We sell tackle to anglers who fish large lakes and want bait and a baited rig placed beyond casting range. We need a radio-controlled bait boat.

1. Carry two separate loads of up to 1 kg, each with at least 0.75 litre of room. Drop each on command, clear of the boat.
2. Hold the angler's line on the way out and let it go at the drop.
3. Reach a spot 200 m away in three minutes, fully loaded. Run for an hour on a charge. 12 V supply; motor rated 100 W.
4. Use the sealed 12 V 7 Ah lead-acid block that our customers own: 151 x 65 x 94 mm, 2.2 kg. It must come out without tools and also charge in place.
5. Fit a car boot: at most 900 x 370 x 350 mm off any support, and 7 kg with battery, without bait.
6. Work with our six-channel 2.4 GHz handset at 300 m. Stop the propeller if the signal is lost. Show its heading at dusk.
7. Live outdoors in rain, small waves and strong sun. Stay upright with only one load aboard, and afloat if it floods.
8. Keep stones and weed stems thicker than 25 mm away from the propeller from ahead, below and the sides.
9. Be carried level in one hand. Stand on the bank with no weight on propeller or steering.
10. Let a dealer replace motor, electronics and servos with hand tools.
11. Middle price class, 300 a year.

The maker is a small plastics workshop. It can't pay for steel moulds, and two people do all the assembly.

The designer's answer:

**What the lake asks of the boat**

Fully loaded, the boat may weigh 7 + 2 = 9 kg. Three minutes for 200 m is 1.1 m/s. With one load gone, the other sits about 97 mm off the centre line and heels the boat with 9.81 x 0.097 = 0.95 N m. Fully tipped but not yet out, it sits about 160 mm off: 1.6 N m. That calls for a broad, flat-bottomed hull. The battery is the heaviest single item, so it goes low on the keel.

Heights below are measured from the ground under the stand, and lengths from the stern.

**Where everything goes**

| Choice | Taken | Alternative, and why it loses |
|---|---|---|
| Dropping bait | Two tubs that tip over the side | Trap doors: two shafts of about 228 x 93 mm through the hull, with doors under water, where the foam blocks need the room |
| Drive | One propeller and a rudder | Two propellers steering by speed: a second motor, shaft seal and controller |
| Shells | Vacuum-formed sheet | Injection moulding needs steel moulds; hand-laid glass takes too many hours for two people |
| Tipping drive | Servo under the well, with a link | Servo in line with the hinge: takes the space ahead of the well and loads its output shaft with any misalignment |

The boat is 820 x 330 mm. The hoppers lie side by side aft, in wells that are open outboard, with the antenna on the spine between them. The hatch is forward of them, over the battery. The handle stands across the boat between hoppers and hatch, 338 mm from the stern. The empty boat balances at about 347 mm; a handle on the spine, at 235 mm, would sit 110 mm behind that point and let the bow hang down. The bar clears the deck by 54 mm, which leaves room for a hand, and ends 2 mm short of the lid, so the lid still lifts straight off. The well floors are at 249 mm, above the hull's top edge at 229.5 mm, to keep the hinges clear of a water line still to be worked out.

**Tipping a kilogram**

Each tub is 50 mm deep and averages 222 x 76 mm inside: 0.84 litre. Its outboard wall leans 28°. Tipped by 100°, that wall slopes 28 + 100 - 90 = 38° downward, so the bait slides off, and the rim's edge ends just outside the boat's side.

The load's centre lies 36 mm inboard of the hinge and 21 mm above it, a radius of 42 mm. The bait's torque is at most 9.81 x 0.042 = 0.41 N m, and the tub's own 0.1 kg adds about 0.04. The servo is rated 0.6 N m and stalls at 1.27 N m. Horn and crank are both 18 mm long and stay parallel, so the ratio is 1:1 over the whole travel. At both ends the arms stand 50° off square to the link, which then carries no more than 0.45 / (0.018 x cos 50°) = 39 N.

A 1 mm slit in the rim takes the fishing line, and two rubber lips pinch it.

**Getting power through the keel**

A 775 motor drives a 45 mm propeller of 28 mm pitch directly at 6,600 rpm. The pitch speed is 110 x 0.028 = 3.1 m/s, which leaves room for slip. Rated torque is 0.145 N m. Taken as a loss-free screw in a nut, the propeller pushes with 2π x 0.145 / 0.028 = 33 N, and a 624 ball bearing takes that in both directions; its axial limit is about 72 N.

Where the 4 mm shaft carries torque, it is weakest at its 3.2 mm clip grooves. At the motor's 0.45 N m peak the shear there is 16 x 450 / (π x 3.2³) = 70 MPa; annealed 304 yields in shear at about 118 MPa. At rated torque it is 23 MPa, or 68 with a notch factor of 3, so the shaft holds.

The shaft slopes 12°. At 10° the motor can would hang only 1 mm over the hull floor, with no room for the 5 mm sole of its bed.

One turned housing centres stern tube, seal, bearing and motor. The drive is built on the bench and bonded in as a unit, so the thin hull doesn't set the alignment.

**Steering from a distance**

The rudder servo sits beside the battery, 336 mm from the rudder stock. When stalled at 35° of helm it pushes with 1.27 / (0.018 x cos 35°) = 86 N. A 4 mm steel rod buckles at about 212 N. A 3 mm rod would buckle at 67 N. The stock runs in a brass tube that ends 65 mm above the keel's underside, and a knee braces its post to the transom.

**Keeping water out, and floating anyway**

Three hand knobs pull the lid onto a hollow sponge seal. A membrane vent lets the shut hull breathe. Two foam blocks of 192 x 80 x 75 mm give 2.3 litres, and the bow is filled with more. The battery weighs 1.3 kg under water; motor, metal parts and bait add to that.

**Pieces and how they are made**

| Pieces | Material | Process, and what it asks |
|---|---|---|
| Hull, deck, lid, hoppers | ASA, which stands sunlight | Vacuum formed on cheap plugs; needs draft and radii, openings routed afterwards |
| Seam frame, battery tray | ABS | Routed; laser cut and bent hot |
| Handle, rudder blade | PA12 | Printed from powder, no tool |
| Saddles; shaft log, knee, motor bed | ASA; ABS | Filament printed, each with a flat base |
| Bearing housing, tiller, hinge rods | Aluminium 6061 | Turned; milled; sawn and drilled |
| Brackets, backing plate | Aluminium 5052 | Laser cut; brackets also bent |
| Shaft, stock, stubs, cranks, guard | Stainless 304 | Ground and turned; laser cut; bent and welded |
| Stern tube, rudder tube; shaft bush | Brass; phosphor bronze | Sawn and drilled; turned |
| Stand | PVC water pipe, foam sleeves | Sawn, cemented into bought fittings |

Motor, servos, coupling, propeller, seals, bearing, radio receiver, speed controller, lamps and voltmeter are bought.

**Wiring that lets the deck come off**

The battery feeds a 30 A fuse and a relay, which the deck switch operates. A 10 A self-resetting breaker serves the motor alone, so a jammed propeller leaves radio, rudder and hoppers live. A 6 V regulator feeds receiver and servos. Every lead to the deck has a plug and a loop of slack. Clips hold the deck leads above the rudder's push rod. A nylon hose brings grease to the stern tube from a filler under the hatch.

**Assembly and service**

Bond pads, rudder post, knee and tube into the hull and pour the bow foam. Bond in the drive; fit propeller, guard and rudder, then the tray with its electrics. Fit out the loose deck separately, plug in its leads and fasten it from below with 22 M3 screws. Battery and lid come last.

**Check against the brief**

| Need | Verdict |
|---|---|
| 1. Two loads | Met for room and torque: 0.84 litre each; 0.45 N m against 0.6 rated. Whether sticky bait falls clear is to be tested |
| 2. Line | To be tested: grip of the rubber lips, and release as the hopper tips |
| 3. Speed, hour of running | Speed: to be tested. Hour: missed by sum at the 4.5 A expected under way, as a 7 Ah block yields only about 4.2 Ah in an hour: 56 minutes. Pitch or throttle must come down and still give 1.1 m/s |
| 3. 12 V, 100 W motor | Met as a rating. Full power draws about 11 A, so the 10 A breaker won't hold it continuously; the propeller should need only about 38 W |
| 4. Battery | Met: three knobs and a strap, then out through a 177 mm opening; charging socket under the hatch |
| 5. Size | Met: 820 x 330 x about 316 mm, guard to antenna tip |
| 5. Mass | To be weighed: design figure 5.8 kg, but the pieces may add up to about 6.4 kg before wiring |
| 6. Handset, radio reach | Five of six channels used; the buyer has yet to name the protocol for the receiver. Reach to be tested |
| 6. Signal loss, heading | Heading met: white bow lamp, red stern lamps. Stop not shown: for the controller's failsafe the receiver must drop its signal or send neutral, to be set and tested |
| 7. Sun | Met for the ASA shells; ageing of the PA12 handle is to be tested |
| 7. Waves, heel, flooding | To be tested, once righting moment and flooded weight are worked out. Between the knobs the lid seal may keep only about 27% squeeze once it has aged |
| 8. Propeller guard | Met: widest gap 19 mm. It is open aft, so line can enter when reversing; bars aft or a lock on reverse must prevent that. It is no skid |
| 9. Carried level | Met by sum, without bait: the centre of gravity lies about 9 mm ahead of the handle's bar and 150 mm below it, so the bow hangs 3° low. 200 g of wiring near the battery would add 1°. Two full hoppers would put the stern about 13° low, so they are to be filled at the water, if the buyer agrees |
| 9. Standing | Met: the guard hangs 85 mm above the ground |
| 10. Repair | Met for motor, servos and electronics with deck and battery out. The stern tube is bonded in and must be cut out |
| 11. No steel moulds | Met |
| 11. Price, and assembly hours for 300 a year | Not costed |

design.py (build123d, millimetres) builds the pieces and their assembly, and ends with product, the parts list, where each made piece names the folder of its shop programs. Its other words: bodies: what moves as one, the first standing still; joins: how the copies of a body hold; joints: a tree, each at 0 in the pose drawn; stops: copies that meet at the end of a range; loops: pins that close a linkage; cables: drawn only; order: each copy with the way it comes from, and how far; show: about six seconds of the product at work; in_place: wound, tied or threaded where it sits; yearly: how many are made in a year; spec: the ratings, loads, sizes and flows of such a product; drives: what moves each axis; tools: tool points with their payload. Part 1 of 3:

FILE: design.py
from functools import cache
from math import atan2, cos, degrees, dist, hypot, radians, sin, tan

from build123d import *

# Bait boat with two tipping hoppers, on its stand. X runs forward from the stern, Y to port, Z up from the floor.

# ---- Deck and hull
LENGTH, BEAM = 820, 330
WALL = 2  # hull and deck as formed
DRAFT = 4
SHEER = [(345, BEAM / 2, 2650), (635, 126, 500)]  # corners of the side in plan: x, half breadth, radius
STEM_X, STEM_R = 844, 26  # where the sides would meet, and the radius that ends them at LENGTH
CORNER_R = 14
SEAM_Z, LIP_Z, STEP_Z, DECK_Z = 227, 237, 243, 300
STEP_IN, HOUSE_IN, FOREDECK_IN, HULL_IN, FLANGE_IN = 8, 13.5, 25, 17, 4  # each plan, inside the lip's
HOUSE_X, HOUSE_R, TRANSOM_X = 11, 13.5, 14  # a hopper's rim swings past the edge's radius
FRAME_IN, FRAME_T, FRAME_BED, FRAME_FILL = (4.5, 18), 5, 0.5, 3  # the seam frame in the deck's lip, its glue line, and how high the adhesive stands on it
SEAM_SCREWS, SEAM_SCREW_IN, SEAM_HOLE = 22, 8.5, 3.8  # from below, through the hull's flange
SEAM_SEAL_IN, SEAM_SEAL, SEAM_GROOVE = 14, 3, 2  # foam tape 3 x 3, in a groove inboard of the screws
HULL_TOP = LIP_Z - WALL - FRAME_BED - FRAME_T
SHOULDER = [(530, DECK_Z, 18), (552, 279, 6), (LENGTH, 260, 0)]  # side deck from the side: x, z, radius
FOREDECK = [(622, DECK_Z, 60), (LENGTH, 267, 0)]
HOOD_AT, HOOD_R, HOOD_L, HOOD_TILT = (686, 0, 290), 26, 78, 5
WELL_X, WELL_Y, WELL_Z, WELL_DRAFT = (65, 305), 47, 249, 3
NICHE_X, NICHE_Z, NICHE_HALF, NICHE_FLARE, NICHE_LEAN = 17, 256.5, 28, 19, 12  # the voltmeter's recess: back, sill, half width there, lean of sides and back
KEEL_AFT_Z, KEEL_Z, RAMP_X = 147, 128, (122, 218)  # the keel deepens ahead of the propeller
KEEL = [(RAMP_X[0], KEEL_AFT_Z, 60), (RAMP_X[1], KEEL_Z, 60), (640, KEEL_Z, 420), (LENGTH + 10, 227, 0)]
BILGE_Y, CHINE_Y = 113, 152
BOTTOM = [  # x, half width of the keel, z there, z at BILGE_Y, z at CHINE_Y
    (0, 55, 147, 156, 162), (60, 55, 147, 156, 163), (120, 56, 145, 154, 166), (180, 56, 135, 149, 169), (240, 55, 128, 146, 171),
    (310, 54, 128, 146, 174), (380, 52, 128, 146, 181), (450, 48, 128, 150, 199), (520, 43, 128, 171, 226), (590, 33, 131, 203, 256),
    (660, 24, 146, 236, 289), (740, 16, 181, 278, 328), (LENGTH, 10, 222, 326, 372)]
FLOOR_Z = KEEL_Z + WALL

# ---- Hatch
HATCH = [(349, 95, 32), (485, 91, 400), (600, 57, 42), (613, 0, 110)]  # the lid's rim: x, half width, radius
LID_IN, LID_H, LID_R, LID_BLEND = 6, 21.5, 7, 2
LID_WALL = 3  # as formed
PANEL, PANEL_H = [(340, 36, 8), (549, 25, 10)], (1, 2)  # the raised panel runs out over the aft edge; its height aft and forward
PANEL_FLANK = 35  # gentle enough for the gasket to follow
OPENING = [(376, 32, 15), (416, 66, 20), (482, 62, 200), (553, 41, 16)]  # passes the battery
# A hollow sponge D runs round the opening, inside the studs. The lid folds it from 10 to 6 (7 under the panel) with 0.08 N a mm, 40 N in all:
# midway between the knobs, lid and deck give 0.7 when new and 1.3 after creep, which leaves 33 and 27 % of squeeze.
GASKET_D, GASKET_OUT, GASKET_SUNK = 10, 5.2, 1.5  # width and free height, middle from the opening's edge, the part of its squeeze drawn into the coaming
STUD_WASHER_T, STUD_NUT_H = 1, 2.5  # the lid stops on a washer and two nuts
COAMING_IN, COAMING_H = 12, LID_H - LID_WALL - STUD_WASHER_T - 2 * STUD_NUT_H
STUDS, STUD_HOLE = [(378, 56), (378, -56), (571, 0)], 5.5
KNOB_D, KNOB_H = 30, 10

# ---- Deck fittings
HANDLE_X, HANDLE_L, HANDLE_W, HANDLE_H, HANDLE_FOOT, HANDLE_BAR = 338, 146, 18, 66, 23, 12  # across the boat, as near to its balance as the lid allows
HANDLE_BOLTS, HANDLE_HOLE = 123, 5.5
INSERT_WALL, LEAD_IN = 0.5, 0.4  # the heat-set inserts take a hole of their thread + 1
BACKING = (146, 36, 2)
ANTENNA_X, ANTENNA_D, ANTENNA_HOLE = 270, 5.5, 6.5  # clear of the hand on the handle
WHIP = [(0, 2), (0, 25), (-2, 52), (-7, 74), (-13, 91)]  # x, z from its foot
SWITCH_AT, SWITCH_CUT, SWITCH_BEZEL = (335, 87), (19.2, 13), (23, 17)
SWITCH_SEAL = (1.5, 1)  # foam gasket under the bezel: free, and as the barbs hold it
LAMP_Y, LAMP_Z, BOW_LAMP_UP, LAMP_HOLE = 117, 277, 11.5, 12.2
METER_Z, METER_D, METER_HOLE = 277, 37, 29
PANEL_SEAL = (1.5, 1.2)  # rubber washers under lamps, voltmeter and antenna: free, squeezed
VENT_Z, VENT_HOLE, VENT_D = 285, 4, 12  # in the port well's inboard wall

# ---- Hoppers
HOPPER_X, HOPPER_WALL = sum(WELL_X) / 2, 1.8
RIM_L, RIM_Y, RIM_R = 260, (36, 160), 10
RIM_GAP = 2  # over the deck
REST_PITCH, REST_Y, REST_D, REST_H = 140, 75, 10, 3  # rubber pads that carry a shut hopper
RIM_Z = DECK_Z + RIM_GAP + HOPPER_WALL
MOUTH_L, MOUTH_Y, TUB_Z = 228, 54, WELL_Z + REST_H + HOPPER_WALL
END_SLOPE, INNER_SLOPE, OUTER_SLOPE = 7, 10, 28
SLIT_X, SLIT_W, SLIT_DEEP = 101, 1, 4.5  # takes the line; as wide as the cutter and no deeper than its flutes
GRIP, GRIP_Y = (8, 4, 4), 151.5  # two rubber lips meet under the slit and pinch the line
ROD_Y, ROD_Z, ROD_D, ROD_L = 133, 260, 10, 223
ROD_SEAT, ROD_SEAT_L = 8.1, (19, 38)  # reamed aft and forward
SADDLE, SADDLE_WEB = (190, 11, 3.4), 1  # between rod and hopper
ROD_SCREWS, ROD_HOLE = 162, 3.2
TIP, END_PLAY = 100, 0.5
BOSS_D, BOSS_L, BUSH_D, BUSH_HOLE, BUSH_L = 16, 5.5, 11.9, 12, 14
PLUG_PIN_D, PLUG_PIN_L, PLUG_L, PLUG_HEAD = 7.9, 16, 13.5, 3
BLOCK, BLOCK_BORE = (18, 20, 3), 11.95  # wedges behind the well's drafted walls hold bush and plug square: width, height, corner
STUB_D, STUB_L, STUB_HOLE_AT = 8, 53.8, 48.8  # measured from the tang's end
TANG_W, TANG_L, STUB_TAP, STUB_DRILL = 5, 2.8, 6.5, 8
CRANK_SLOT = (STUB_D + 0.1, TANG_W + 0.03, 0.8)  # broached: length, width, corner
GROOVE_AT, GROOVE_W, GROOVE_D = 9, 2, 5.6  # for an O-ring 5.5 x 1.5
ARM, CRANK_T, CRANK_R = 18, 3, (6.5, 4.5)  # horns, cranks and tiller are equally long
LINK_L, LINK_LEAN = 50, 28
TANG_TURN = OUTER_SLOPE + TIP / 2 - LINK_LEAN  # from the crank's arm to the flats
BUSH_X = HOPPER_X + ROD_L / 2 + END_PLAY
CRANK_X = BUSH_X + BUSH_L + 1
BLOCK_X = BUSH_X + PLUG_L  # a wedge's square face; the aft one mirrors it
BLOCK_T = BLOCK_X - WELL_X[1] + (DECK_Z - ROD_Z - WALL) * tan(radians(WELL_DRAFT)) - WALL

# ---- Servos (standard 40 x 20 size, holes 49 x 10), their brackets and rod ends
SERVO_L, SERVO_W, SERVO_OFF, SERVO_HOLES, EAR_T, HORN_Z = 40.5, 20, 10.25, (49, 10), 2.5, 18
SERVO_CUT, SERVO_CUT_R = (41, 20.5), 1
BOOT, BOOT_Z = (3, 6, 4), -22  # the fixed lead leaves the case's end through a rubber boot
SERVO_ASIDE, BOOT_NOTCH = 12.5, (5, 9)  # the rudder's servo drops in this far beside its seat, its boot through a notch: depth, and start from the middle
SHEET_T, BEND_R = 2, 2
BRACKET_W, BRACKET_FOOT, BRACKET_BELOW, BRACKET_SCREWS = 62, 64, 11, (50, 44)
FOOT_MIDDLE = 35  # from a bracket's face to the middle of its four screws
SERVO_PAD = (BRACKET_W, 74, 6)  # bonded under the well's floor, which has no holes
M3_HOLE, M4_HOLE, M3_INSERT = 3.4, 4.5, 3 + 2 * INSERT_WALL
BALL_L, EYE_L, EYE_GRIP = 7, 17, 8
PUSH_ROD_D, PUSH_ROD_THREAD = 3, 13
HELM_ROD_D, HELM_ROD_END = 4, 14.5  # the rudder's long push rod, and how far each end is turned down for its thread
TIP_SERVO_Y, TIP_SERVO_Z = ROD_Y - LINK_L * sin(radians(LINK_LEAN)), ROD_Z - LINK_L * cos(radians(LINK_LEAN))
BRACKET_X, BRACKET_DROP = CRANK_X + CRANK_T - HORN_Z, WELL_Z - WALL - SERVO_PAD[2] - TIP_SERVO_Z

# ---- Propeller drive; places are measured forward along the shaft from the propeller
PROP_AT, SHAFT_TILT = (88, 0, 119.5), 12
PROP_D, PROP_PITCH, HUB_D, HUB_L = 45, 28, 9, 14
SHAFT_D, SHAFT_ENDS, SHAFT_THREAD, SHAFT_BORE = 4, (-13, 164), 9, 4.05
FLAT_DEEP, FLAT_L = 0.5, 7
TUBE_D, TUBE_BORE, TUBE_ENDS = 8, 6, (17, 131)
LINER_D, LINER_L, LINER_FLANGE, LINER_SEAT = 6.35, 10, 1, (6.4, 12)
DOG_L, DOG_LUG = 8, (2.5, 2)  # the drive dog, and its lugs' width and length
DOG_SCREW = (HUB_L + DOG_L) / 2
WASHER_T = 0.8
COUPLING_AT, COUPLING_D, COUPLING_L, COUPLING_SCREW = 153, 14, 25, 5
MOTOR_AT, MOTOR_D, MOTOR_L, MOTOR_SHAFT, MOTOR_PILOT, MOTOR_SCREWS = 186, 42, 66, (5, 19), 17.5, 29  # 775 frame
# One turned housing centres stern tube, lip seal, bearing and motor on each other.
HOUSING_ENDS, HOUSING_NOSE, HOUSING_D, HOUSING_EARS = (122, MOTOR_AT - SHEET_T), (14, 6), 21, (40, 22, 3)  # nose: diameter, length; flange: across, between flats, thick
TUBE_SEAT, CHAMBER_D, BELL_AT, BELL_BORE, BELL_WINDOW = TUBE_D + 0.05, 6, 152, MOTOR_PILOT + 0.05, (23, 8)
LIP_SEAL_AT, LIP_SEAL = 137, (11, 6)  # radial shaft seal 4 x 11 x 6
BEARING_AT, BEARING = 145, (13, 5)  # 624: takes the thrust ahead and astern
CLIP_GROOVE, CLIP_T = (3.2, 0.65), 0.6  # DIN 6799 3.2, on each side of the bearing
RING_GROOVE, RING = (13.5, 1.1), (10.9, 1)  # snap ring SB 13: groove's diameter and width, ring's bore and thickness
SEAL_RING_AT, SEAL_RING_GROOVE_D, SEAL_RING_BORE = LIP_SEAL_AT + LIP_SEAL[1] + 0.1, 11.4, 8.8  # snap ring SB 11, as thick: backs the lip seal
CLIP_GROOVES = (BEARING_AT - CLIP_GROOVE[1], BEARING_AT + BEARING[1])
# The tube is refilled from a syringe, at a plugged filler under the hatch, until grease shows at a cross hole just ahead of the bush, outside the hull.
# Soft grease (NLGI 0, which yields at 200 Pa) takes 1.6 bar at the syringe, and only a quarter of that, 0.4 bar, reaches the lip seal.
RELIEF_AT, RELIEF_D = 31, 2
GREASE_AT, GREASE_FLAT, GREASE_SPOT, GREASE_TAP, GREASE_LINE_D = 133.5, 9.5, 10, 5.5, 4
FITTING_H, FILLER_L, FILLER_H, LINE_GRIP, LINE_R, LINE_WAY = 16, 14, 12, 10, 20, [(280, -44, 186), (345, -51, 162)]
LOG_X, LOG_PLUG, LOG_LAP, LOG_T, LOG_PLAY = 175, (48, 48, 5), 7, 4, 0.3  # the shaft log's plug fills a window in the keel: length, width, corner
MOUNT_W, MOUNT_FOOT, MOUNT_TOP, MOUNT_SCREW, MOUNT_PITCH = 44, 27, 15, 18, 30
BED, SOLE = (26, 56, 8), (76, 5)  # the sole runs on under the motor: length, thickness
HOOP_X, HOOP_R, HOOP_W, HOOP_T = (72, 108), 29, 8, 2.5  # the guard's hoops, of flat bar; HOOP_R inside
HOOP_H, HOOP_FOOT, HOOP_SCREW = KEEL_AFT_Z - PROP_AT[2], 44, 39
PAD, PAD_HOLE = (52, 16, 12), (M3_INSERT, 7.5)  # inside the keel, with blind holes for the guard's inserts
RIB_D, RIB_R, RIB_PITCH = 2.5, 6, 21.5  # the pitch is measured round the hoops, from the bottom
RIB_X, RIB_TIP_Y, RIB_SUNK = (68, 117, 194), (0, 7, 13, 19), 1.8  # aft end, bend and tip; each tip lies sunk in the shaft log, so that nothing can hook on it

# ---- Rudder
RUDDER_X, HELM = 50, 35
BLADE_Z, BLADE_AFT, BLADE_FORE, BLADE_T = (98, 144), (24, 29), 12, 8
STOCK_D, STOCK_Z, PIN_Z, PIN_D, PIN_HOLE = 4, 110, 128, 2, 2.05
POST_D, POST_FOOT, POST_NECK = (14, 20, 28), (3, 7), 16
KNEE_Z, KNEE_T, KNEE_W, KNEE_R = 200, 10, 60, 12  # braces the post to the transom
RUDDER_TUBE_D, RUDDER_HOLE, RUDDER_TUBE_Z, SEAL_ROOM = 6, 6.1, 145, (6.5, 2)
TILLER_T, TILLER_R = 8, (6.5, 4)

# ---- Battery, tray and electrics
BATTERY_X, BATTERY = 430, (151, 65, 94)
TRAY_T, TRAY_L, TRAY_W, TRAY_Z, TAB_W, TAB_H = 3, 150, 68, 205, 50, 22
TRAY_GAP = 1  # between wings and hull, filled with adhesive
TAB_X, BATTERY_PAD = 79, (20, 12, 4)  # each end stop's inner face, and the soft pad on it
STRAP_X, STRAP_W, STRAP_T, STRAP_SLOTS, STRAP_SLOT = 436, 20, 1.2, (47.5, 57.5), (25, 3)
HELM_SERVO = (381, 56)
CONTROLLER_AT, RECEIVER_AT = (374, -86), (478, 76)
FUSE_AT, JACK_AT, FILLER_AT = (469, -51), (409, -51), (495, -51)  # all under the open hatch
M8_HOLE, LEAD_HOLE_AT, LEAD_HOLE = 8.2, (392, -51), 7
BOARD_AT, BOARD, BOARD_R, BOARD_HOLES = (448, -85), (108, 46, 1.6), 3, (99, 37)
SPACER_H, SPACER_TAP, SPACER_STUD = 6, 5, 8  # stand-offs stay in the tray, so a board comes off from above once the deck is unscrewed
PLUGS = {"battery": (-47, 0, 7.2), "controller": (2.5, 0, 7.2), "regulator": (11.5, 0, 5), "signals": (37, 18, 7.5), "meter": (24, 18, 2.5), "charger": (-40, 18, 2.5),
         "switch": (-26, 18, 2.5), "port lamp": (20, -18, 2.5), "starboard lamp": (30, -18, 2.5), "bow lamp": (40, -18, 2.5)}  # on the board: x, y, span of the pins
REGULATOR_AT, REGULATOR, REGULATOR_HOLES = (412, 97), (82, 34, BOARD[2]), (73, 25)
REGULATOR_PLUGS = {"12 V": (-36.5, 0, 5), "port servo": (16.5, -7, 5), "starboard servo": (16.5, 1, 5), "rudder servo": (16.5, 9, 5), "receiver": (27, 0, 12.5), "lamps": (35, 0, 7.5)}
CLIPS_AT, CLIP_DROP = [(180, 30, 0), (290, 30, 0), (180, -30, 0), (290, -30, 0), (540, -80, -150), (336, 40, 90), (430, 100, 0)], 7  # the sixth on the backing plate, the others on the deck: x, y, heading
FOAM_AT, FOAM = (126, 96), (192, 80, 75)
BOW_FOAM_X, BOW_FOAM_Z = 560, 227  # with the two blocks it keeps the swamped boat afloat
LINK_Z = TRAY_Z + HORN_Z
POST_TOP = LINK_Z - TILLER_T - WASHER_T
POST_H, RUDDER_TUBE_L = POST_TOP - KEEL_AFT_Z - WALL, POST_TOP - SEAL_ROOM[1] - RUDDER_TUBE_Z
HELM_L, HELM_SKEW = dist(HELM_SERVO, (RUDDER_X, 0)), degrees(atan2(HELM_SERVO[1], HELM_SERVO[0] - RUDDER_X))

# ---- Stand, of 20 mm water pipe
STAND_X, RAIL_Z = (139, 456), 131
PIPE_D, PIPE_WALL, FITTING_D, SOCKET, SLEEVE_D, SLEEVE_BORE = 20, 2, 28, 15, 28, 19.4
TEE_H, TEE_ARM, ELBOW_ARM = 52, 28, 25
LEG_L = RAIL_Z - ELBOW_ARM - TEE_H + 2 * SOCKET
SLEEVE_L = STAND_X[1] - STAND_X[0] - 2 * ELBOW_ARM
RAIL_L, CROSS_L = SLEEVE_L + 2 * SOCKET, 2 * (BILGE_Y - TEE_ARM + SOCKET)

UP = (Align.CENTER, Align.CENTER, Align.MIN)
DOWN = (Align.CENTER, Align.CENTER, Align.MAX)
SIDES = (1, -1)  # port, starboard


def slope(angle):
    return tan(radians(angle))


def frame(origin, z_dir, x_dir):
    return Plane(origin=origin, z_dir=z_dir, x_dir=x_dir).location


def grid(along, across):
    return [(i * along / 2, k * across / 2) for i in (-1, 1) for k in (-1, 1)]


def stern_wall(x, z0, y, z, lean=DRAFT):
    """A place on the drafted stern wall that passes through x at height z0; its Z points aft."""
    return frame((x + (z - z0) * slope(lean), y, z), (-1, 0, slope(lean)), (0, 1, 0))


def ramp_z(x):
    """The height of the keel's outside where it falls, ahead of the propeller."""
    return KEEL_AFT_Z - (x - RAMP_X[0]) * slope(RAMP_FALL)


def rib_line(k, side=1):
    """Aft end, bend and tip of the guard's rib number k, counted from the bottom of the hoops."""
    r = HOOP_R + HOOP_T + RIB_D / 2
    angle = min(k * RIB_PITCH / r, radians(90))
    y, z = side * r * sin(angle), PROP_AT[2] - r * cos(angle) + k * RIB_PITCH - angle * r
    return Vector(RIB_X[0], y, z), Vector(RIB_X[1], y, z), Vector(RIB_X[2], side * RIB_TIP_Y[k], ramp_z(RIB_X[2]) + RIB_SUNK)


def rib_place(k, side=1):
    """A rib runs along X from its aft end, and bends toward Z."""
    aft, _, tip = rib_line(k, side)
    return frame(aft, (0, tip.Y - aft.Y, tip.Z - aft.Z), (1, 0, 0))


def rod_screw(side, x):
    """A place on the hinge rod's axis; its Z points out, square to the hopper's wall."""
    return frame((x, side * ROD_Y, ROD_Z), (0, side, -slope(OUTER_SLOPE)), (1, 0, 0))


def tip_servo(side):
    """Where a hopper servo's ears lie; its Z is the output axis."""
    return frame((BRACKET_X, side * TIP_SERVO_Y, TIP_SERVO_Z), (1, 0, 0), (0, -side, 0))


HOOD = Pos(HOOD_AT) * Rot(0, -HOOD_TILT, 0)
BOW_LAMP = HOOD * frame((0, 0, BOW_LAMP_UP), (1, 0, 0), (0, 1, 0))
STERN_LAMPS = [stern_wall(HOUSE_X, LIP_Z - 5, side * LAMP_Y, LAMP_Z) for side in SIDES]
METER = stern_wall(NICHE_X, NICHE_Z, 0, METER_Z, NICHE_LEAN)
VENT = frame((HOPPER_X, WELL_Y - (VENT_Z - WELL_Z) * slope(WELL_DRAFT), VENT_Z), (0, 1, slope(WELL_DRAFT)), (1, 0, 0))
ROD_SCREW_X = [HOPPER_X - ROD_SCREWS / 2, HOPPER_X + ROD_SCREWS / 2]
HANDLE_BOLT_Y = [-HANDLE_BOLTS / 2, HANDLE_BOLTS / 2]
SERVO_PADS = [Pos(BRACKET_X - FOOT_MIDDLE, side * (TIP_SERVO_Y - SERVO_OFF), WELL_Z - WALL - SERVO_PAD[2]) * Rot(0, 0, 90) for side in SIDES]
HOOP_HOLES = [(x, side * HOOP_SCREW) for x in HOOP_X for side in SIDES]
SHAFT = frame(PROP_AT, (1, 0, slope(SHAFT_TILT)), (-slope(SHAFT_TILT), 0, 1))  # Z forward along the shaft, X up
RAMP_FALL = degrees(atan2(KEEL_AFT_Z - KEEL_Z, RAMP_X[1] - RAMP_X[0]))
LOG = Pos(LOG_X, 0, ramp_z(LOG_X)) * Rot(0, RAMP_FALL, 0) * Pos(0, 0, WALL)
MOTOR = SHAFT * Pos(0, 0, MOTOR_AT)
MOUNT_RISE = (MOTOR.position.Z - FLOOR_Z - BED[2]) / cos(radians(SHAFT_TILT))
MOUNT = Pos(MOTOR.position.X + MOUNT_RISE * sin(radians(SHAFT_TILT)), 0, FLOOR_Z + BED[2])
SERVO_SCREWS = [(SERVO_OFF + x, y) for x, y in grid(*SERVO_HOLES)]
BOARD_SCREWS = [(at[0] + x, at[1] + y) for at, holes in ((BOARD_AT, BOARD_HOLES), (REGULATOR_AT, REGULATOR_HOLES)) for x, y in grid(*holes)]


# ---- Outlines

def both_sides(half):
    """Corners (x, y, radius) of the port side, aft to forward, as a whole counter-clockwise outline."""
    return [(x, -y, r) for x, y, r in half] + [(x, y, r) for x, y, r in reversed(half) if y]


def moved_in(corners, inset):
    """The corners (u, v, radius) of a counter-clockwise polygon whose sides are moved in by inset."""
    out = []
    for before, (u, v, r), after in zip([corners[-1], *corners], corners, [*corners[1:], corners[0]]):
        a, b = Vector(before[1] - v, u - before[0]).normalized(), Vector(v - after[1], after[0] - u).normalized()
        shift = (a + b) * inset / (1 + a.dot(b))
        out.append((u + shift.X, v + shift.Y, r and r - inset * (1 if a.cross(b).Z > 0 else -1)))
    return out


def rounded(corners, inset=0):
    """A sketch of the polygon with these corners (u, v, radius), moved in by inset."""
    corners = moved_in(corners, inset)
    with BuildSketch() as s:
        Polygon(*[c[:2] for c in corners], align=None)
        for u, v, r in corners:
            if r:
                fillet(s.vertices().sort_by_distance((u, v, 0))[0], r)
    return s.sketch


def plan(side, aft, corner, nose):
    """The corners of the boat's plan, side inside the lip's, with its stern at aft and its own radii at corner and nose."""
    return moved_in(both_sides([(aft - side, BEAM / 2, corner + side), *SHEER, (STEM_X, 0, nose + side)]), side)


def strip(line, thick, radius):
    """The section of a bent sheet that lies left of the line of points (u, v), with this inside radius."""
    ways = [(Vector(b) - Vector(a)).normalized() for a, b in zip(line, line[1:])]
    near, far = [], []
    for point, a, b in zip(line, [ways[0], *ways], [*ways, ways[-1]]):
        turn = a.cross(b).Z
        radii = (0, 0) if abs(turn) < 1e-6 else (radius + thick, radius) if turn > 0 else (radius, radius + thick)
        across = Vector(point) + Vector(-a.Y - b.Y, a.X + b.X) * thick / (1 + a.dot(b))
        near.append((*point, radii[0]))
        far.append((across.X, across.Y, radii[1]))
    return rounded(near + far[::-1])


def lever(radii):
    """The outline of an arm along X, with these radii at hub and tip."""
    lean = (radii[0] - radii[1]) / ARM
    side = [(x + r * lean, r * (1 - lean ** 2) ** 0.5) for x, r in zip((0, ARM), radii)]
    with BuildSketch() as s:
        with BuildLine():
            Line(*side)
            ThreePointArc(side[1], (ARM + radii[1], 0), (side[1][0], -side[1][1]))
            Line(*[(x, -y) for x, y in reversed(side)])
            ThreePointArc((side[0][0], -side[0][1]), (-radii[0], 0), side[0])
        make_face()
    return s.sketch


def turned(*profile):
    """A round piece along Z, from points (diameter, z)."""
    with BuildPart() as p:
        with BuildSketch(Plane.XZ):
            Polygon(*[(d / 2, z) for d, z in profile], align=None)
        revolve(axis=Axis.Z)
    return p.part


def blind_hole(d, depth):
    """What a drill takes out on its way down from z = 0."""
    return turned((0, 0), (d, 0), (d, -depth), (0, -depth - 0.3 * d))


def insert_hole(thread_d, depth):
    """The room of a heat-set insert, with its lead-in, down from z = 0."""
    d = thread_d + 2 * INSERT_WALL
    return turned((0, 0), (d + 2 * LEAD_IN, 0), (d, -LEAD_IN), (d, -depth), (0, -depth))


def pipe(outside, bore, length):
    with BuildPart() as p:
        Cylinder(outside / 2, length, align=UP)
        Cylinder(bore / 2, length, align=UP, mode=Mode.SUBTRACT)
    return p.part


LIP = plan(0, 0, CORNER_R, STEM_R)
FLANGE = moved_in(LIP, FLANGE_IN)
HULL_PLAN = plan(HULL_IN, TRANSOM_X, 15, 20)
FRAME_OPENING = plan(FRAME_IN[1], FRAME_IN[1], 5, STEM_R - FRAME_IN[1])
SEAM_LINE = plan(SEAM_SEAL_IN, SEAM_SEAL_IN, 8, STEM_R - SEAM_SEAL_IN)


def seam_holes():
    """The seam's screws, at even steps round the boat from the middle of the stern."""
    line = rounded(LIP, SEAM_SCREW_IN).wire()
    start = line.param_at_point((SEAM_SCREW_IN, 0, 0))
    return [(round(p.X, 1), round(p.Y, 1)) for p in (line @ ((start + k / SEAM_SCREWS) % 1) for k in range(SEAM_SCREWS))]


SEAM_HOLES = seam_holes()


# ---- Formed shells. Each form is the outside at inset 0, and the tool at an inset of one wall.

def drafted(corners, z0, z1, angle, inset=0):
    """A block with this outline at z0, which narrows by this angle on its way to z1."""
    with BuildPart() as p:
        with BuildSketch(Plane.XY.offset(z0)):
            add(rounded(corners, inset))
        extrude(amount=z1 - z0)
        draft(p.faces().sort_by(Axis.Z)[1:-1], Plane((0, 0, z0), z_dir=(0, 0, z1 - z0)), angle)
    return p.part


def below(profile, inset):
    """All that lies under a side profile (x, z, radius), across the whole beam."""
    with BuildPart() as p:
        with BuildSketch(Plane.XZ):
            add(rounded([(-20, 0, 0), (profile[-1][0], 0, 0), *reversed(profile), (-20, profile[0][1], 0)], inset))
        extrude(amount=BEAM, both=True)
    return p.part


def rim_of(part, faces):
    """The edges where these faces meet the rest of the part."""
    edges = [e for f in faces for e in f.edges()]
    return [e for e in part.edges() if edges.count(e) == 1]


def level(z):
    return [(LENGTH + 20, z, 0)]


def tier(outline, z, profile, radius, inset, angle=DRAFT):
    """A drafted block that stands at z, cut off by a side profile, its upper edge rounded."""
    with BuildPart() as p:
        add(drafted(outline, z, profile[0][1] + 1, angle, inset))
        add(below(profile, inset), mode=Mode.INTERSECT)
        fillet(rim_of(p.part, [f for f in p.faces() if f.bounding_box().min.Z > z + 0.01]), radius - inset)
    return p.part


def well(side, inset):
    """The room of one hopper, open upward and outboard."""
    length = WELL_X[1] - WELL_X[0] - 2 * (DECK_Z - WELL_Z) * slope(WELL_DRAFT)
    with BuildPart() as p:
        with BuildSketch(Plane.XY.offset(WELL_Z - inset)):
            with Locations((HOPPER_X, side * (WELL_Y + BEAM / 4))):
                RectangleRounded(length + 2 * inset, BEAM / 2 + 2 * inset, 8 + inset)
        extrude(amount=70, taper=-WELL_DRAFT)
        fillet(p.edges().group_by(Axis.Z)[0], 2.5 + inset)
    return p.part


def niche(inset):
    """The voltmeter's recess in the stern wall, with flanks that open at 45 degrees."""
    high = 60
    top = NICHE_HALF + high * slope(NICHE_FLARE)
    with BuildPart() as p:
        add(drafted([(NICHE_HALF, 0, 8), (-NICHE_HALF, 0, 8), (-top, -high, 0), (top, -high, 0)], -inset, 20, -45, -inset * slope(22.5)))
        fillet(p.edges().group_by(Axis.Z)[0].sort_by(Axis.Y)[1:], 4 + inset)
    return stern_wall(NICHE_X, NICHE_Z, 0, NICHE_Z, NICHE_LEAN) * p.part


def hood(inset):
    """The bow lamp's hood."""
    with BuildPart() as p:
        with BuildSketch(Plane.XZ):
            with BuildLine():
                back = ThreePointArc((-HOOD_L, inset - 10), (-HOOD_L / 2, inset + 2 - HOOD_R), (-inset, inset - HOOD_R))
                Polyline(back @ 1, (-inset, 0), (-HOOD_L, 0), back @ 0)
            make_face()
            fillet(vertices().sort_by_distance((0, -HOOD_R, 0))[0], 4 - inset)
        revolve(axis=Axis.X)
    return HOOD * p.part


@cache
def deck_form(inset):
    wells = [well(side, inset) for side in SIDES]
    with BuildPart() as house:
        add(tier(plan(HOUSE_IN, HOUSE_X, 21, 22), LIP_Z - 5, SHOULDER, HOUSE_R, inset))
        add(wells, mode=Mode.SUBTRACT)
        lining = [f for f in house.faces() if min(w.shell().distance_to(f.position_at(0.5, 0.5)) for w in wells) < 0.01]
        fillet(rim_of(house.part, lining), 3.5 - inset)
        add(niche(inset), mode=Mode.SUBTRACT)
        fillet(house.edges(Select.NEW), 5 - inset)
    with BuildPart() as foredeck:
        add(tier(plan(FOREDECK_IN, 100, 22, 22), STEP_Z, FOREDECK, 9, inset, angle=13))
        split(bisect_by=Plane.YZ.offset(SHOULDER[0][0] - 30))
    with BuildPart() as p:
        add(tier(LIP, SEAM_Z, level(LIP_Z), 4.5, inset))
        for block, blend in ((tier(plan(STEP_IN, HOUSE_X + 20, 7, 24), LIP_Z - 5, level(STEP_Z), 3.5, inset), 2), (house.part, 2), (foredeck.part, 3), (hood(inset), 3),
                             (tier(moved_in(both_sides(HATCH), COAMING_IN), DECK_Z - 4, level(DECK_Z + COAMING_H), 3.5, inset), 2)):
            add(block)
            fillet(p.edges(Select.NEW), blend + inset)
    return p.part


def deck_holes():
    """Each drilled hole of the deck: its mouth, with Z pointing out of the wall, and its diameter."""
    wall = (DECK_Z - ROD_Z) * slope(WELL_DRAFT)
    return [*[(Pos(x, y, DECK_Z + COAMING_H), STUD_HOLE) for x, y in STUDS],
            *[(Pos(HANDLE_X, y, DECK_Z), HANDLE_HOLE) for y in HANDLE_BOLT_Y],
            (Pos(ANTENNA_X, 0, DECK_Z), ANTENNA_HOLE),
            *[(frame((x + way * wall, side * ROD_Y, ROD_Z), (way, 0, 0), (0, 1, 0)), BUSH_HOLE) for x, way in zip(WELL_X, (1, -1)) for side in SIDES],
            *[(place, LAMP_HOLE) for place in (*STERN_LAMPS, BOW_LAMP)],
            (METER, METER_HOLE), (VENT, VENT_HOLE)]


def make_deck():
    with BuildPart() as p:
        add(deck_form(0))
        add(deck_form(WALL), mode=Mode.SUBTRACT)
        with BuildSketch(Plane.XY.offset(DECK_Z + COAMING_H)):
            add(rounded(both_sides(OPENING)))
        with BuildSketch(Plane.XY.offset(DECK_Z)):
            with Locations(SWITCH_AT):
                RectangleRounded(*SWITCH_CUT, 1.5)
        extrude(amount=-2 * WALL, mode=Mode.SUBTRACT)
        add([place * Pos(0, 0, -WALL - 0.6) * Solid.make_cylinder(d / 2, WALL + 1.2) for place, d in deck_holes()], mode=Mode.SUBTRACT)
    return p.part


def hull_sides(z, inset):
    """The plan of the hull's drafted sides at this height."""
    return rounded(HULL_PLAN, inset + (HULL_TOP - z) * slope(DRAFT))


@cache
def hull_form(inset):
    with BuildPart() as bottom:
        for row, aft, fore in zip(BOTTOM, [BOTTOM[0], *BOTTOM], [*BOTTOM[1:], BOTTOM[-1]]):
            x, keel_half, keel, bilge, chine = row
            inner, outer = (bilge - keel) / (BILGE_Y - keel_half), (chine - bilge) / (CHINE_Y - BILGE_Y)
            run = [(b - a) / (fore[0] - aft[0]) for a, b in zip(aft[2:], fore[2:])]
            lift = [inset * hypot(1, across, along) for across, along in zip((inner, (inner + outer) / 2, outer), run)]
            side = [(2, keel + lift[0] - (keel_half - 2) * inner), (keel_half, keel + lift[0]), (BILGE_Y, bilge + lift[1]), (CHINE_Y, chine + lift[2])]
            with BuildSketch(Plane.YZ.offset(x)):
                with BuildLine():
                    Spline(side)
                    Polyline(side[-1], (CHINE_Y, 400), (-CHINE_Y, 400), (-CHINE_Y, side[-1][1]))
                    Spline([(-y, z) for y, z in reversed(side)])
                    Line((-2, side[0][1]), side[0])
                make_face()
        loft()
        add(below(KEEL, -inset), mode=Mode.SUBTRACT)
        fillet([e for e in bottom.edges() if 4 < abs(e.center().Y) < 75 and e.bounding_box().size.X > 5], 12 - inset)
    with BuildPart() as p:
        for z in (HULL_TOP, KEEL_Z - 5):
            with BuildSketch(Plane.XY.offset(z)):
                add(hull_sides(z, inset))
        loft(ruled=True)
        add(bottom.part, mode=Mode.INTERSECT)
        fillet(rim_of(p.part, [f for f in p.faces() if f.bounding_box().max.Z < HULL_TOP - 0.01]), 5 - inset)
    return p.part


def keel_window(inset=0):
    """The opening for the shaft log, from above."""
    with BuildSketch() as s:
        with Locations((LOG_X, 0)):
            RectangleRounded(LOG_PLUG[0] - 2 * inset, LOG_PLUG[1] - 2 * inset, LOG_PLUG[2] - inset)
    return s.sketch


def make_hull():
    with BuildPart() as p:
        add(hull_form(0))
        with BuildSketch(Plane.XY.offset(HULL_TOP)):  # the flange that is screwed under the deck's lip
            add(rounded(FLANGE))
            with Locations(SEAM_HOLES):
                Circle(SEAM_HOLE / 2, mode=Mode.SUBTRACT)
        extrude(amount=-WALL)
        add(hull_form(WALL), mode=Mode.SUBTRACT)
        with BuildSketch(Plane.XY.offset(KEEL_Z)):
            with Locations((RUDDER_X, 0)):
                Circle(RUDDER_HOLE / 2)
            with Locations(HOOP_HOLES):
                Circle(M3_HOLE / 2)
            add(keel_window())
        extrude(amount=30, mode=Mode.SUBTRACT)
    return p.part


def seam_band():
    with BuildSketch() as s:
        add(rounded(SEAM_LINE, -SEAM_SEAL / 2))
        add(rounded(SEAM_LINE, SEAM_SEAL / 2), mode=Mode.SUBTRACT)
    return s.sketch


def make_seam_frame():
    """Bedded in the deck's lip. The hull's flange is screwed against its face z = 0, so the deck comes off for repairs."""
    with BuildPart() as p:
        with BuildSketch():
            add(rounded(LIP, FRAME_IN[0]))
            add(rounded(FRAME_OPENING), mode=Mode.SUBTRACT)
            with Locations(SEAM_HOLES):
                Circle(M3_INSERT / 2, mode=Mode.SUBTRACT)
        extrude(amount=FRAME_T)
        extrude(seam_band(), amount=SEAM_GROOVE, dir=(0, 0, 1), mode=Mode.SUBTRACT)
    return p.part


def make_seam_gasket():
    """Drawn unsqueezed, from the floor of its groove."""
    with BuildPart() as p:
        extrude(seam_band(), amount=SEAM_SEAL, dir=(0, 0, -1))
    return p.part


def make_seam_adhesive():
    """The frame's bed. It reaches from the lip's wall into the step, takes up the shell's scatter and shuts the inserts' holes."""
    with BuildPart() as p:
        with BuildSketch(Plane.XY.offset(HULL_TOP + FRAME_BED)):
            add(rounded(LIP, -WALL))
            add(rounded(SEAM_LINE), mode=Mode.SUBTRACT)
        extrude(amount=FRAME_T - FRAME_BED + FRAME_FILL)
        add(deck_form(WALL), mode=Mode.INTERSECT)
        with BuildSketch(Plane.XY.offset(HULL_TOP)):
            add(rounded(LIP, FRAME_IN[0]))
        extrude(amount=FRAME_T, mode=Mode.SUBTRACT)
    return p.part


def lid_panel(inset):
    top, aft = DECK_Z + LID_H, HATCH[0][0] + LID_IN + LID_H * slope(DRAFT) + 0.5
    fore, sunk = PANEL[-1][0] + LID_R, inset / cos(radians(PANEL_FLANK))
    with BuildPart() as p:
        with BuildSketch(Plane.XZ):
            add(rounded([(aft, DECK_Z, 0), (fore, DECK_Z, 0), (fore, top + PANEL_H[1], 0), (aft, top + PANEL_H[0], LID_R)], inset))
        extrude(amount=BEAM, both=True)
        add(drafted(both_sides(PANEL), top - LID_R - sunk, top + PANEL_H[1] + 0.5 - sunk, 90 - PANEL_FLANK, -LID_R / slope(PANEL_FLANK)), mode=Mode.INTERSECT)
    return p.part


def lid_form(inset):
    """The lid on the plinth that forms its rim."""
    half = HATCH[0][1] + LID_IN
    with BuildPart() as p:
        add(drafted(both_sides([(HATCH[0][0] - LID_IN, half, 6), (HATCH[-1][0] + LID_IN, half, 6)]), DECK_Z + LID_WALL - inset, DECK_Z - 16, -DRAFT))
        add(tier(moved_in(both_sides(HATCH), LID_IN), DECK_Z - 2, level(DECK_Z + LID_H), LID_R, inset))
        fillet(p.edges(Select.NEW), LID_BLEND + inset)
        add(lid_panel(inset))
    return p.part


def make_lid():
    with BuildPart() as p:
        with BuildSketch(Plane.XY.offset(DECK_Z - 1)):
            add(rounded(both_sides(HATCH)))
        extrude(amount=2 * LID_H)
        add(lid_form(0), mode=Mode.INTERSECT)
        add(lid_form(LID_WALL), mode=Mode.SUBTRACT)
        with Locations([(x, y, DECK_Z + LID_H) for x, y in STUDS]):
            Hole(STUD_HOLE / 2, 2 * LID_WALL)
    return p.part


def tub(side, grow):
    """The hopper's inside, or its outside if grown by one wall. The rod's saddle lies on its outboard wall."""
    with BuildPart() as p:
        for z in (RIM_Z, TUB_Z - grow):
            inboard = MOUTH_Y + (RIM_Z - z) * slope(INNER_SLOPE) - grow / cos(radians(INNER_SLOPE))
            outboard = ROD_Y + (z - ROD_Z) * slope(OUTER_SLOPE) - (ROD_D / 2 + SADDLE_WEB + HOPPER_WALL - grow) / cos(radians(OUTER_SLOPE))
            length = MOUTH_L - 2 * (RIM_Z - z) * slope(END_SLOPE) + 2 * grow
            with BuildSketch(Plane.XY.offset(z)):
                with Locations((HOPPER_X, side * (inboard + outboard) / 2)):
                    RectangleRounded(length, outboard - inboard, 3 + grow)
        loft(ruled=True)
        fillet(p.edges().group_by(Axis.Z)[0], 2 + grow)
    return p.part


def hopper(side):
    with BuildPart() as p:
        with BuildSketch(Plane.XY.offset(DECK_Z + RIM_GAP)):
            with Locations((HOPPER_X, side * sum(RIM_Y) / 2)):
                RectangleRounded(RIM_L, RIM_Y[1] - RIM_Y[0], RIM_R)
        extrude(amount=HOPPER_WALL)
        add(tub(side, HOPPER_WALL))
        add(tub(side, 0), mode=Mode.SUBTRACT)
        with Locations([rod_screw(side, x) for x in ROD_SCREW_X]):
            Cylinder(ROD_HOLE / 2, 2 * ROD_D, mode=Mode.SUBTRACT)
        with Locations((SLIT_X, side * RIM_Y[1], RIM_Z)):
            Box(SLIT_W, 40, 2 * SLIT_DEEP, mode=Mode.SUBTRACT)
    return p.part


def make_port_hopper():
    return hopper(1)


def make_starboard_hopper():
    return hopper(-1)


def make_line_grip():
    with BuildPart() as p:
        Box(*GRIP)
    return p.part


# ---- Hatch and handle

def make_gasket():
    """A hollow D with a wall of 1.2, on its adhesive back z = 0; its ends are butted and glued. Drawn unsqueezed, its bore undrawn"""
    r = GASKET_D / 2
    with BuildPart() as p:
        with BuildSketch(Plane.XZ.shift_origin((OPENING[0][0] - GASKET_OUT, 0, 0))):
            with BuildLine():
                bulb = CenterArc((0, r), r, 0, 180)
                Polyline(bulb @ 1, (-r, 0), (r, 0), bulb @ 0)
            make_face()
        sweep(path=rounded(both_sides(OPENING), -GASKET_OUT).wire())
    return p.part


def make_handle():
    """A bar on two legs, drawn along X."""
    end, gap, under = HANDLE_L / 2, HANDLE_L / 2 - HANDLE_FOOT, HANDLE_H - HANDLE_BAR
    with BuildPart() as p:
        with BuildSketch(Plane.XZ):
            add(rounded([(-end, 0, 0), (-gap, 0, 0), (-gap, under, 10), (gap, under, 10), (gap, 0, 0), (end, 0, 0), (end - 12, HANDLE_H, 16), (12 - end, HANDLE_H, 16)]))
        extrude(amount=HANDLE_W / 2, both=True)
        with GridLocations(HANDLE_BOLTS, 0, 2, 1):  # for M5 inserts
            add(insert_hole(5, 9.5), rotation=(180, 0, 0), mode=Mode.SUBTRACT)
        fillet([e for e in p.edges() if abs(e.center().Y) > HANDLE_W / 2 - 0.1 and e.center().Z > 1], 3)
    return p.part


def make_backing_plate():
    with BuildPart() as p:
        with BuildSketch():
            RectangleRounded(*BACKING[:2], 6)
            with GridLocations(HANDLE_BOLTS, 0, 2, 1):
                Circle(HANDLE_HOLE / 2, mode=Mode.SUBTRACT)
        extrude(amount=BACKING[2])
    return p.part


# ---- Hopper hinge

def make_hinge_rod():
    with BuildPart() as p:
        Cylinder(ROD_D / 2, ROD_L, rotation=(0, 90, 0))
        for end, depth in zip((-1, 1), ROD_SEAT_L):
            add(frame((end * ROD_L / 2, 0, 0), (end, 0, 0), (0, 1, 0)) * blind_hole(ROD_SEAT, depth), mode=Mode.SUBTRACT)
        with GridLocations(ROD_SCREWS, 0, 2, 1):
            Hole(ROD_HOLE / 2)
    return p.part


def make_hinge_saddle():
    """Spreads the rod's torque along the hopper's thin wall; its back is z = 0."""
    groove = ROD_D / 2 + 0.1
    with BuildPart() as p:
        with BuildSketch():
            RectangleRounded(*SADDLE[:2], 1)
            with GridLocations(ROD_SCREWS, 0, 2, 1):
                Circle(M3_HOLE / 2, mode=Mode.SUBTRACT)
        extrude(amount=SADDLE[2])
        with Locations((0, 0, SADDLE_WEB + groove)):
            Cylinder(groove, ROD_L, rotation=(0, 90, 0), mode=Mode.SUBTRACT)
    return p.part


def make_hinge_bush():
    return turned((ROD_SEAT + 1, 0), (BOSS_D - 2, 0), (BOSS_D, 1), (BOSS_D, BOSS_L), (BUSH_D, BOSS_L), (BUSH_D, BUSH_L - 0.4),
                  (BUSH_D - 0.8, BUSH_L), (ROD_SEAT + 1, BUSH_L), (ROD_SEAT, BUSH_L - 0.5), (ROD_SEAT, 0.5))


def make_bush_block():
    """Its square face is z = 0; the other leans with the well's wall, and Y points up."""
    with BuildPart() as p:
        with BuildSketch():
            RectangleRounded(*BLOCK)
            Circle(BLOCK_BORE / 2, mode=Mode.SUBTRACT)
        extrude(amount=-2 * BLOCK_T)
        split(bisect_by=Plane((0, 0, -BLOCK_T), z_dir=(0, -slope(WELL_DRAFT), 1)))
    return p.part


def make_pivot_plug():
    tip = PLUG_L + PLUG_PIN_L
    return turned((0, -PLUG_HEAD), (BOSS_D, -PLUG_HEAD), (BOSS_D, 0), (BUSH_D, 0), (BUSH_D, PLUG_L - 0.4), (BUSH_D - 0.8, PLUG_L),
                  (PLUG_PIN_D, PLUG_L), (PLUG_PIN_D, tip - 1), (PLUG_PIN_D - 2, tip), (0, tip))


def make_drive_stub():
    """Carries the crank's torque into the hinge rod, which the screw in its tapped cross hole clamps to it. Flats and hole lie along X, the tang's end at z = 0."""
    with BuildPart() as p:
        add(turned((0, 0), (STUB_D - 0.6, 0), (STUB_D, -0.3), (STUB_D, -GROOVE_AT), (GROOVE_D, -GROOVE_AT), (GROOVE_D, -GROOVE_AT - GROOVE_W),
                   (STUB_D, -GROOVE_AT - GROOVE_W), (STUB_D, 0.8 - STUB_L), (STUB_D - 1.6, -STUB_L), (0, -STUB_L)))
        with GridLocations(0, TANG_W + STUB_D, 1, 2):
            Box(2 * STUB_D, STUB_D, 2 * TANG_L, mode=Mode.SUBTRACT)
        Cylinder(1.5, STUB_TAP, align=DOWN, mode=Mode.SUBTRACT)
        Cylinder(1.25, STUB_DRILL, align=DOWN, mode=Mode.SUBTRACT)
        with Locations((0, 0, -STUB_HOLE_AT)):
            Cylinder(1.5, 2 * STUB_D, rotation=(0, 90, 0), mode=Mode.SUBTRACT)
    return p.part


def make_crank():
    with BuildPart() as p:
        with BuildSketch():
            add(lever(CRANK_R))
            with Locations((ARM, 0)):
                Circle(1.5, mode=Mode.SUBTRACT)
        extrude(amount=CRANK_T)
        with BuildSketch():
            RectangleRounded(*CRANK_SLOT, rotation=-TANG_TURN)
        extrude(amount=CRANK_T, mode=Mode.SUBTRACT)
    return p.part


def servo_fork():
    """The gap between a bracket's two legs. The servo slides in from the open side, so its lead stays behind the bracket."""
    with BuildSketch() as s:
        with Locations((0, SERVO_CUT[1] / 2)):
            RectangleRounded(SERVO_CUT[0], SERVO_CUT[1] + BRACKET_BELOW, SERVO_CUT_R, align=(Align.CENTER, Align.MAX))
    return s.sketch


def make_servo_bracket():
    """The servo's ears lie on z = 0, about the origin; the foot lies at y = BRACKET_DROP."""
    with BuildPart() as p:
        with BuildSketch(Plane.YZ):
            add(strip([(BRACKET_DROP, -BRACKET_FOOT), (BRACKET_DROP, 0), (-BRACKET_BELOW, 0)], SHEET_T, BEND_R))
        extrude(amount=BRACKET_W / 2, both=True)
        fillet(p.edges().filter_by(Axis.Z).group_by(Axis.Y)[0] + p.edges().filter_by(Axis.Y).group_by(Axis.Z)[0], 3)
        extrude(servo_fork(), amount=-SHEET_T, mode=Mode.SUBTRACT)
        with Locations(grid(*SERVO_HOLES)):
            Hole(M3_HOLE / 2, SHEET_T)
        with Locations([(x, BRACKET_DROP, z - FOOT_MIDDLE) for x, z in grid(*BRACKET_SCREWS)]):
            Cylinder(M3_HOLE / 2, 2 * SHEET_T, rotation=(90, 0, 0), mode=Mode.SUBTRACT)
    return p.part


def make_servo_pad():
    """Spreads a servo's push over the well's floor, up to its forward wall. The bracket lies on z = 0."""
    with BuildPart() as p:
        Box(*SERVO_PAD, align=UP)
        with Locations(grid(*BRACKET_SCREWS)):
            add(insert_hole(3, SERVO_PAD[2]), rotation=(180, 0, 0), mode=Mode.SUBTRACT)
    return p.part


def push_rod_length(link):
    return round(link - 2 * (EYE_L - EYE_GRIP), 1)


HELM_ROD_TIP = [(PUSH_ROD_D - 0.8, 0), (PUSH_ROD_D, -0.4), (PUSH_ROD_D, -HELM_ROD_END), (HELM_ROD_D, -HELM_ROD_END - 0.5)]


def make_rudder_push_rod():
    """Stays straight when the servo stalls against a fouled blade. Both ends are turned down and threaded M3."""
    end = [(0, 0), *HELM_ROD_TIP]
    return turned(*end, *[(d, -push_rod_length(HELM_L) - z) for d, z in reversed(end)])


# ---- Propeller drive

def make_propeller_shaft():
    """Threaded M4 aft; two flats take the set screws of drive dog and coupling, two grooves the bearing's clips."""
    aft, fore = SHAFT_ENDS
    with BuildPart() as p:
        add(turned((0, aft), (SHAFT_D - 1, aft), (SHAFT_D, aft + 0.5), (SHAFT_D, fore - 0.5), (SHAFT_D - 1, fore), (0, fore)))
        with Locations([(SHAFT_D - FLAT_DEEP, 0, z) for z in (DOG_SCREW, COUPLING_AT + COUPLING_SCREW)]):
            Box(SHAFT_D, SHAFT_D, FLAT_L, mode=Mode.SUBTRACT)
        with Locations([(0, 0, z) for z in CLIP_GROOVES]):
            add(pipe(2 * SHAFT_D, *CLIP_GROOVE), mode=Mode.SUBTRACT)
    return p.part


def make_stern_tube():
    with BuildPart() as p:
        with Locations((0, 0, TUBE_ENDS[0])):
            add(pipe(TUBE_D, TUBE_BORE, TUBE_ENDS[1] - TUBE_ENDS[0]))
            Cylinder(LINER_SEAT[0] / 2, 2 * LINER_SEAT[1], mode=Mode.SUBTRACT)
        with Locations((0, 0, RELIEF_AT)):
            Cylinder(RELIEF_D / 2, 2 * TUBE_D, rotation=(90, 0, 0), mode=Mode.SUBTRACT)
    return p.part


def make_shaft_bush():
    return turned((SHAFT_BORE, -LINER_FLANGE), (TUBE_D - 0.1, -LINER_FLANGE), (TUBE_D - 0.1, 0), (LINER_D, 0), (LINER_D, LINER_L - 0.6),
                  (LINER_D - 0.6, LINER_L), (SHAFT_BORE, LINER_L))


EARS_AT, RING_AT, NECK_AT = HOUSING_ENDS[1] - HOUSING_EARS[2], BEARING_AT + BEARING[1], HOUSING_ENDS[0] + HOUSING_NOSE[1]
HOUSING_OUTSIDE = [(HOUSING_NOSE[0] - 1, HOUSING_ENDS[0]), (HOUSING_NOSE[0], HOUSING_ENDS[0] + 0.5), (HOUSING_NOSE[0], NECK_AT - 3.5), (HOUSING_D, NECK_AT), (HOUSING_D, EARS_AT),
                   (HOUSING_EARS[0], EARS_AT), (HOUSING_EARS[0], HOUSING_ENDS[1])]

HOUSING_INSIDE = [(BELL_BORE + 2 * LEAD_IN, HOUSING_ENDS[1]), (BELL_BORE, HOUSING_ENDS[1] - LEAD_IN), (BELL_BORE, BELL_AT),
                  (BEARING[0] + 2 * LEAD_IN, BELL_AT), (BEARING[0], BELL_AT - LEAD_IN), (BEARING[0], BEARING_AT),
                  (LIP_SEAL[0] + 2 * LEAD_IN, BEARING_AT), (LIP_SEAL[0], BEARING_AT - LEAD_IN), (LIP_SEAL[0], LIP_SEAL_AT), (CHAMBER_D, LIP_SEAL_AT),
                  (CHAMBER_D, TUBE_ENDS[1]), (TUBE_SEAT, TUBE_ENDS[1]), (TUBE_SEAT, HOUSING_ENDS[0] + LEAD_IN), (TUBE_SEAT + 2 * LEAD_IN, HOUSING_ENDS[0])]
RING_GROOVES = [(RING_GROOVE[0], RING_AT), (SEAL_RING_GROOVE_D, SEAL_RING_AT)]
GREASE_PORT = frame((GREASE_FLAT, 0, GREASE_AT), (1, 0, 0), (0, 1, 0))
GREASE = SHAFT * GREASE_PORT


def make_bearing_housing():
    """From aft: stern tube, grease chamber, lip seal and ball bearing with a snap ring each, the coupling under its window, and the motor's pilot."""
    with BuildPart() as p:
        add(turned(*HOUSING_OUTSIDE, *HOUSING_INSIDE))
        for d, z in RING_GROOVES:
            with Locations((0, 0, z)):
                Cylinder(d / 2, RING_GROOVE[1], align=UP, mode=Mode.SUBTRACT)
        Box(HOUSING_EARS[1], 2 * HOUSING_EARS[0], 2 * MOTOR_AT, mode=Mode.INTERSECT)
        with Locations([(0, side * MOTOR_SCREWS / 2, EARS_AT) for side in SIDES]):
            Cylinder(M4_HOLE / 2, HOUSING_EARS[2], align=UP, mode=Mode.SUBTRACT)
        with BuildSketch(Plane.YZ.shift_origin((0, 0, COUPLING_AT + COUPLING_L / 2))):
            SlotOverall(*BELL_WINDOW, rotation=90)
        extrude(amount=HOUSING_D, mode=Mode.SUBTRACT)
        with Locations(GREASE_PORT):
            Box(HOUSING_D, GREASE_SPOT, HOUSING_D, align=UP, mode=Mode.SUBTRACT)
            Cylinder(2.5, GREASE_TAP, align=DOWN, mode=Mode.SUBTRACT)
            Cylinder(2.1, GREASE_FLAT, align=DOWN, mode=Mode.SUBTRACT)
    return p.part


def rib_socket(k, side):
    """The slot that a rib's tip goes up into."""
    _, bend, tip = rib_line(k, side)
    nose, room = (tip - bend).normalized(), RIB_D + 0.6
    with BuildPart() as p:
        with Locations(frame(tip + nose * 0.6, Vector(0, 0, 1) - nose * nose.Z, nose) * Pos(0, 0, room / 2)):
            Box(30, room, 10, align=(Align.MAX, Align.CENTER, Align.MAX))
        split(bisect_by=Plane.YZ.offset(tip.X + RIB_D / 2 + 0.3), keep=Keep.BOTTOM)
    return p.part


def make_shaft_log():
    """Holds the stern tube. Its plug lies flush in the keel's window, places the whole drive, and takes the tips of the guard's ribs."""
    own = LOG.inverse()
    with BuildPart() as p:
        with BuildSketch(Plane(own * SHAFT).offset(HOUSING_ENDS[0] - 3)):
            Circle(TUBE_D / 2 + 3)
            Rectangle(30, TUBE_D + 6, align=(Align.MAX, Align.CENTER))
        extrude(amount=-60)
        Box(LOG_PLUG[0] + 2 * LOG_LAP, LOG_PLUG[1], 40, align=UP, mode=Mode.INTERSECT)
        with BuildSketch():
            RectangleRounded(*[size + 2 * LOG_LAP for size in LOG_PLUG[:2]], LOG_LAP)
        extrude(amount=LOG_T)
        with BuildPart() as plug:
            add(own * extrude(keel_window(LOG_PLAY), amount=KEEL_AFT_Z, mode=Mode.PRIVATE))
            Box(2 * LOG_PLUG[0], 2 * LOG_PLUG[1], WALL, align=DOWN, mode=Mode.INTERSECT)
        with Locations(own * SHAFT):
            Cylinder(TUBE_D / 2 + 0.1, TUBE_ENDS[1], align=UP, mode=Mode.SUBTRACT)
        add([own * rib_socket(k, side) for k in range(len(RIB_TIP_Y)) for side in SIDES[:k + 1]], mode=Mode.SUBTRACT)
    return p.part


def make_motor_bed():
    with BuildPart() as p:
        with BuildSketch():
            RectangleRounded(*BED[:2], 4)
        extrude(amount=BED[2])
        with BuildSketch():
            with Locations(((SOLE[0] - BED[0]) / 2, 0)):
                RectangleRounded(SOLE[0], BED[1], 4)
        extrude(amount=SOLE[1])
        with Locations([(0, side * MOUNT_PITCH / 2, BED[2]) for side in SIDES]):
            add(insert_hole(4, BED[2]), mode=Mode.SUBTRACT)
    return p.part


def make_motor_bracket():
    """Its heel is the origin; the foot points aft, and the face stands square to the shaft."""
    up = Vector(-sin(radians(SHAFT_TILT)), cos(radians(SHAFT_TILT))) * (MOUNT_RISE + MOUNT_TOP)
    with BuildPart() as p:
        with BuildSketch(Plane.XZ):
            add(strip([(-MOUNT_FOOT, 0), (0, 0), (up.X, up.Y)], SHEET_T, BEND_R))
        extrude(amount=MOUNT_W / 2, both=True)
        fillet([e for e in p.edges() if abs(e.length - SHEET_T) < 0.01 and (e.center().Z > MOUNT_RISE or e.center().X < 1 - MOUNT_FOOT)], 4)
        with Locations(MOUNT.inverse() * MOTOR):
            Cylinder(MOTOR_PILOT / 2 + 0.1, 2 * SHEET_T, mode=Mode.SUBTRACT)
            with GridLocations(0, MOTOR_SCREWS, 1, 2):
                Cylinder(M4_HOLE / 2, 2 * SHEET_T, mode=Mode.SUBTRACT)
        with Locations([(-MOUNT_SCREW, side * MOUNT_PITCH / 2, SHEET_T) for side in SIDES]):
            Hole(M4_HOLE / 2, SHEET_T)
    return p.part


def wire(path, d):
    with BuildPart() as p:
        with BuildSketch(Plane(path @ 0, z_dir=path % 0)):
            Circle(d / 2)
        sweep(path=path)
    return p.part


def make_guard_hoop():
    """A U round the propeller, with a foot on each leg."""
    with BuildPart() as p:
        with BuildSketch(Plane.YZ):
            Circle(HOOP_R + HOOP_T)
            Circle(HOOP_R, mode=Mode.SUBTRACT)
            Rectangle(2 * HOOP_FOOT, 2 * HOOP_R, align=(Align.CENTER, Align.MIN), mode=Mode.SUBTRACT)
            leg = add(strip([(HOOP_FOOT, HOOP_H), (HOOP_R, HOOP_H), (HOOP_R, 0)], HOOP_T, HOOP_T))
            mirror(leg, about=Plane.YZ)
        extrude(amount=HOOP_W / 2, both=True)
        with Locations([(0, side * HOOP_SCREW, HOOP_H) for side in SIDES]):
            Hole(M3_HOLE / 2, HOOP_T)
    return p.part


def make_guard_pad():
    """Bonded over two of the keel's holes by its face z = 0, so that no screw passes into the hull."""
    with BuildPart() as p:
        Box(*PAD, align=UP)
        with GridLocations(HOOP_X[1] - HOOP_X[0], 0, 2, 1):
            add(blind_hole(*PAD_HOLE), rotation=(180, 0, 0), mode=Mode.SUBTRACT)
    return p.part


def rib_path(k):
    aft, bend, tip = rib_line(k)
    with BuildLine(Plane.XZ) as path:
        FilletPolyline((0, 0), (bend.X - aft.X, 0), (tip.X - aft.X, hypot(tip.Y - aft.Y, tip.Z - aft.Z)), radius=RIB_R)
    return path.wire()


def make_guard_rib():
    return wire(rib_path(0), RIB_D)


def make_guard_bilge_rib():
    return wire(rib_path(1), RIB_D)


def make_guard_side_rib():
    return wire(rib_path(2), RIB_D)


def make_guard_top_rib():
    return wire(rib_path(3), RIB_D)


# ---- Rudder; the stock's axis is Z

def make_rudder_blade():
    with BuildPart() as p:
        for z, aft in zip(BLADE_Z, BLADE_AFT):
            with BuildSketch(Plane.XY.offset(z)):
                with BuildLine():
                    Spline((-aft, 0.7), (0, BLADE_T / 2), (BLADE_FORE, 0), tangents=((1, 0.15), (0, -1)))
                    Spline((BLADE_FORE, 0), (0, -BLADE_T / 2), (-aft, -0.7), tangents=((0, -1), (-1, 0.15)))
                    Line((-aft, -0.7), (-aft, 0.7))
                make_face()
        loft(ruled=True)
        with Locations((0, 0, STOCK_Z)):
            Cylinder(STOCK_D / 2 + 0.15, BLADE_Z[1] - STOCK_Z, align=UP, mode=Mode.SUBTRACT)
        with Locations((0, 0, PIN_Z)):
            Cylinder(PIN_D / 2 + 0.2, 2 * BLADE_T, rotation=(90, 0, 0), mode=Mode.SUBTRACT)
    return p.part
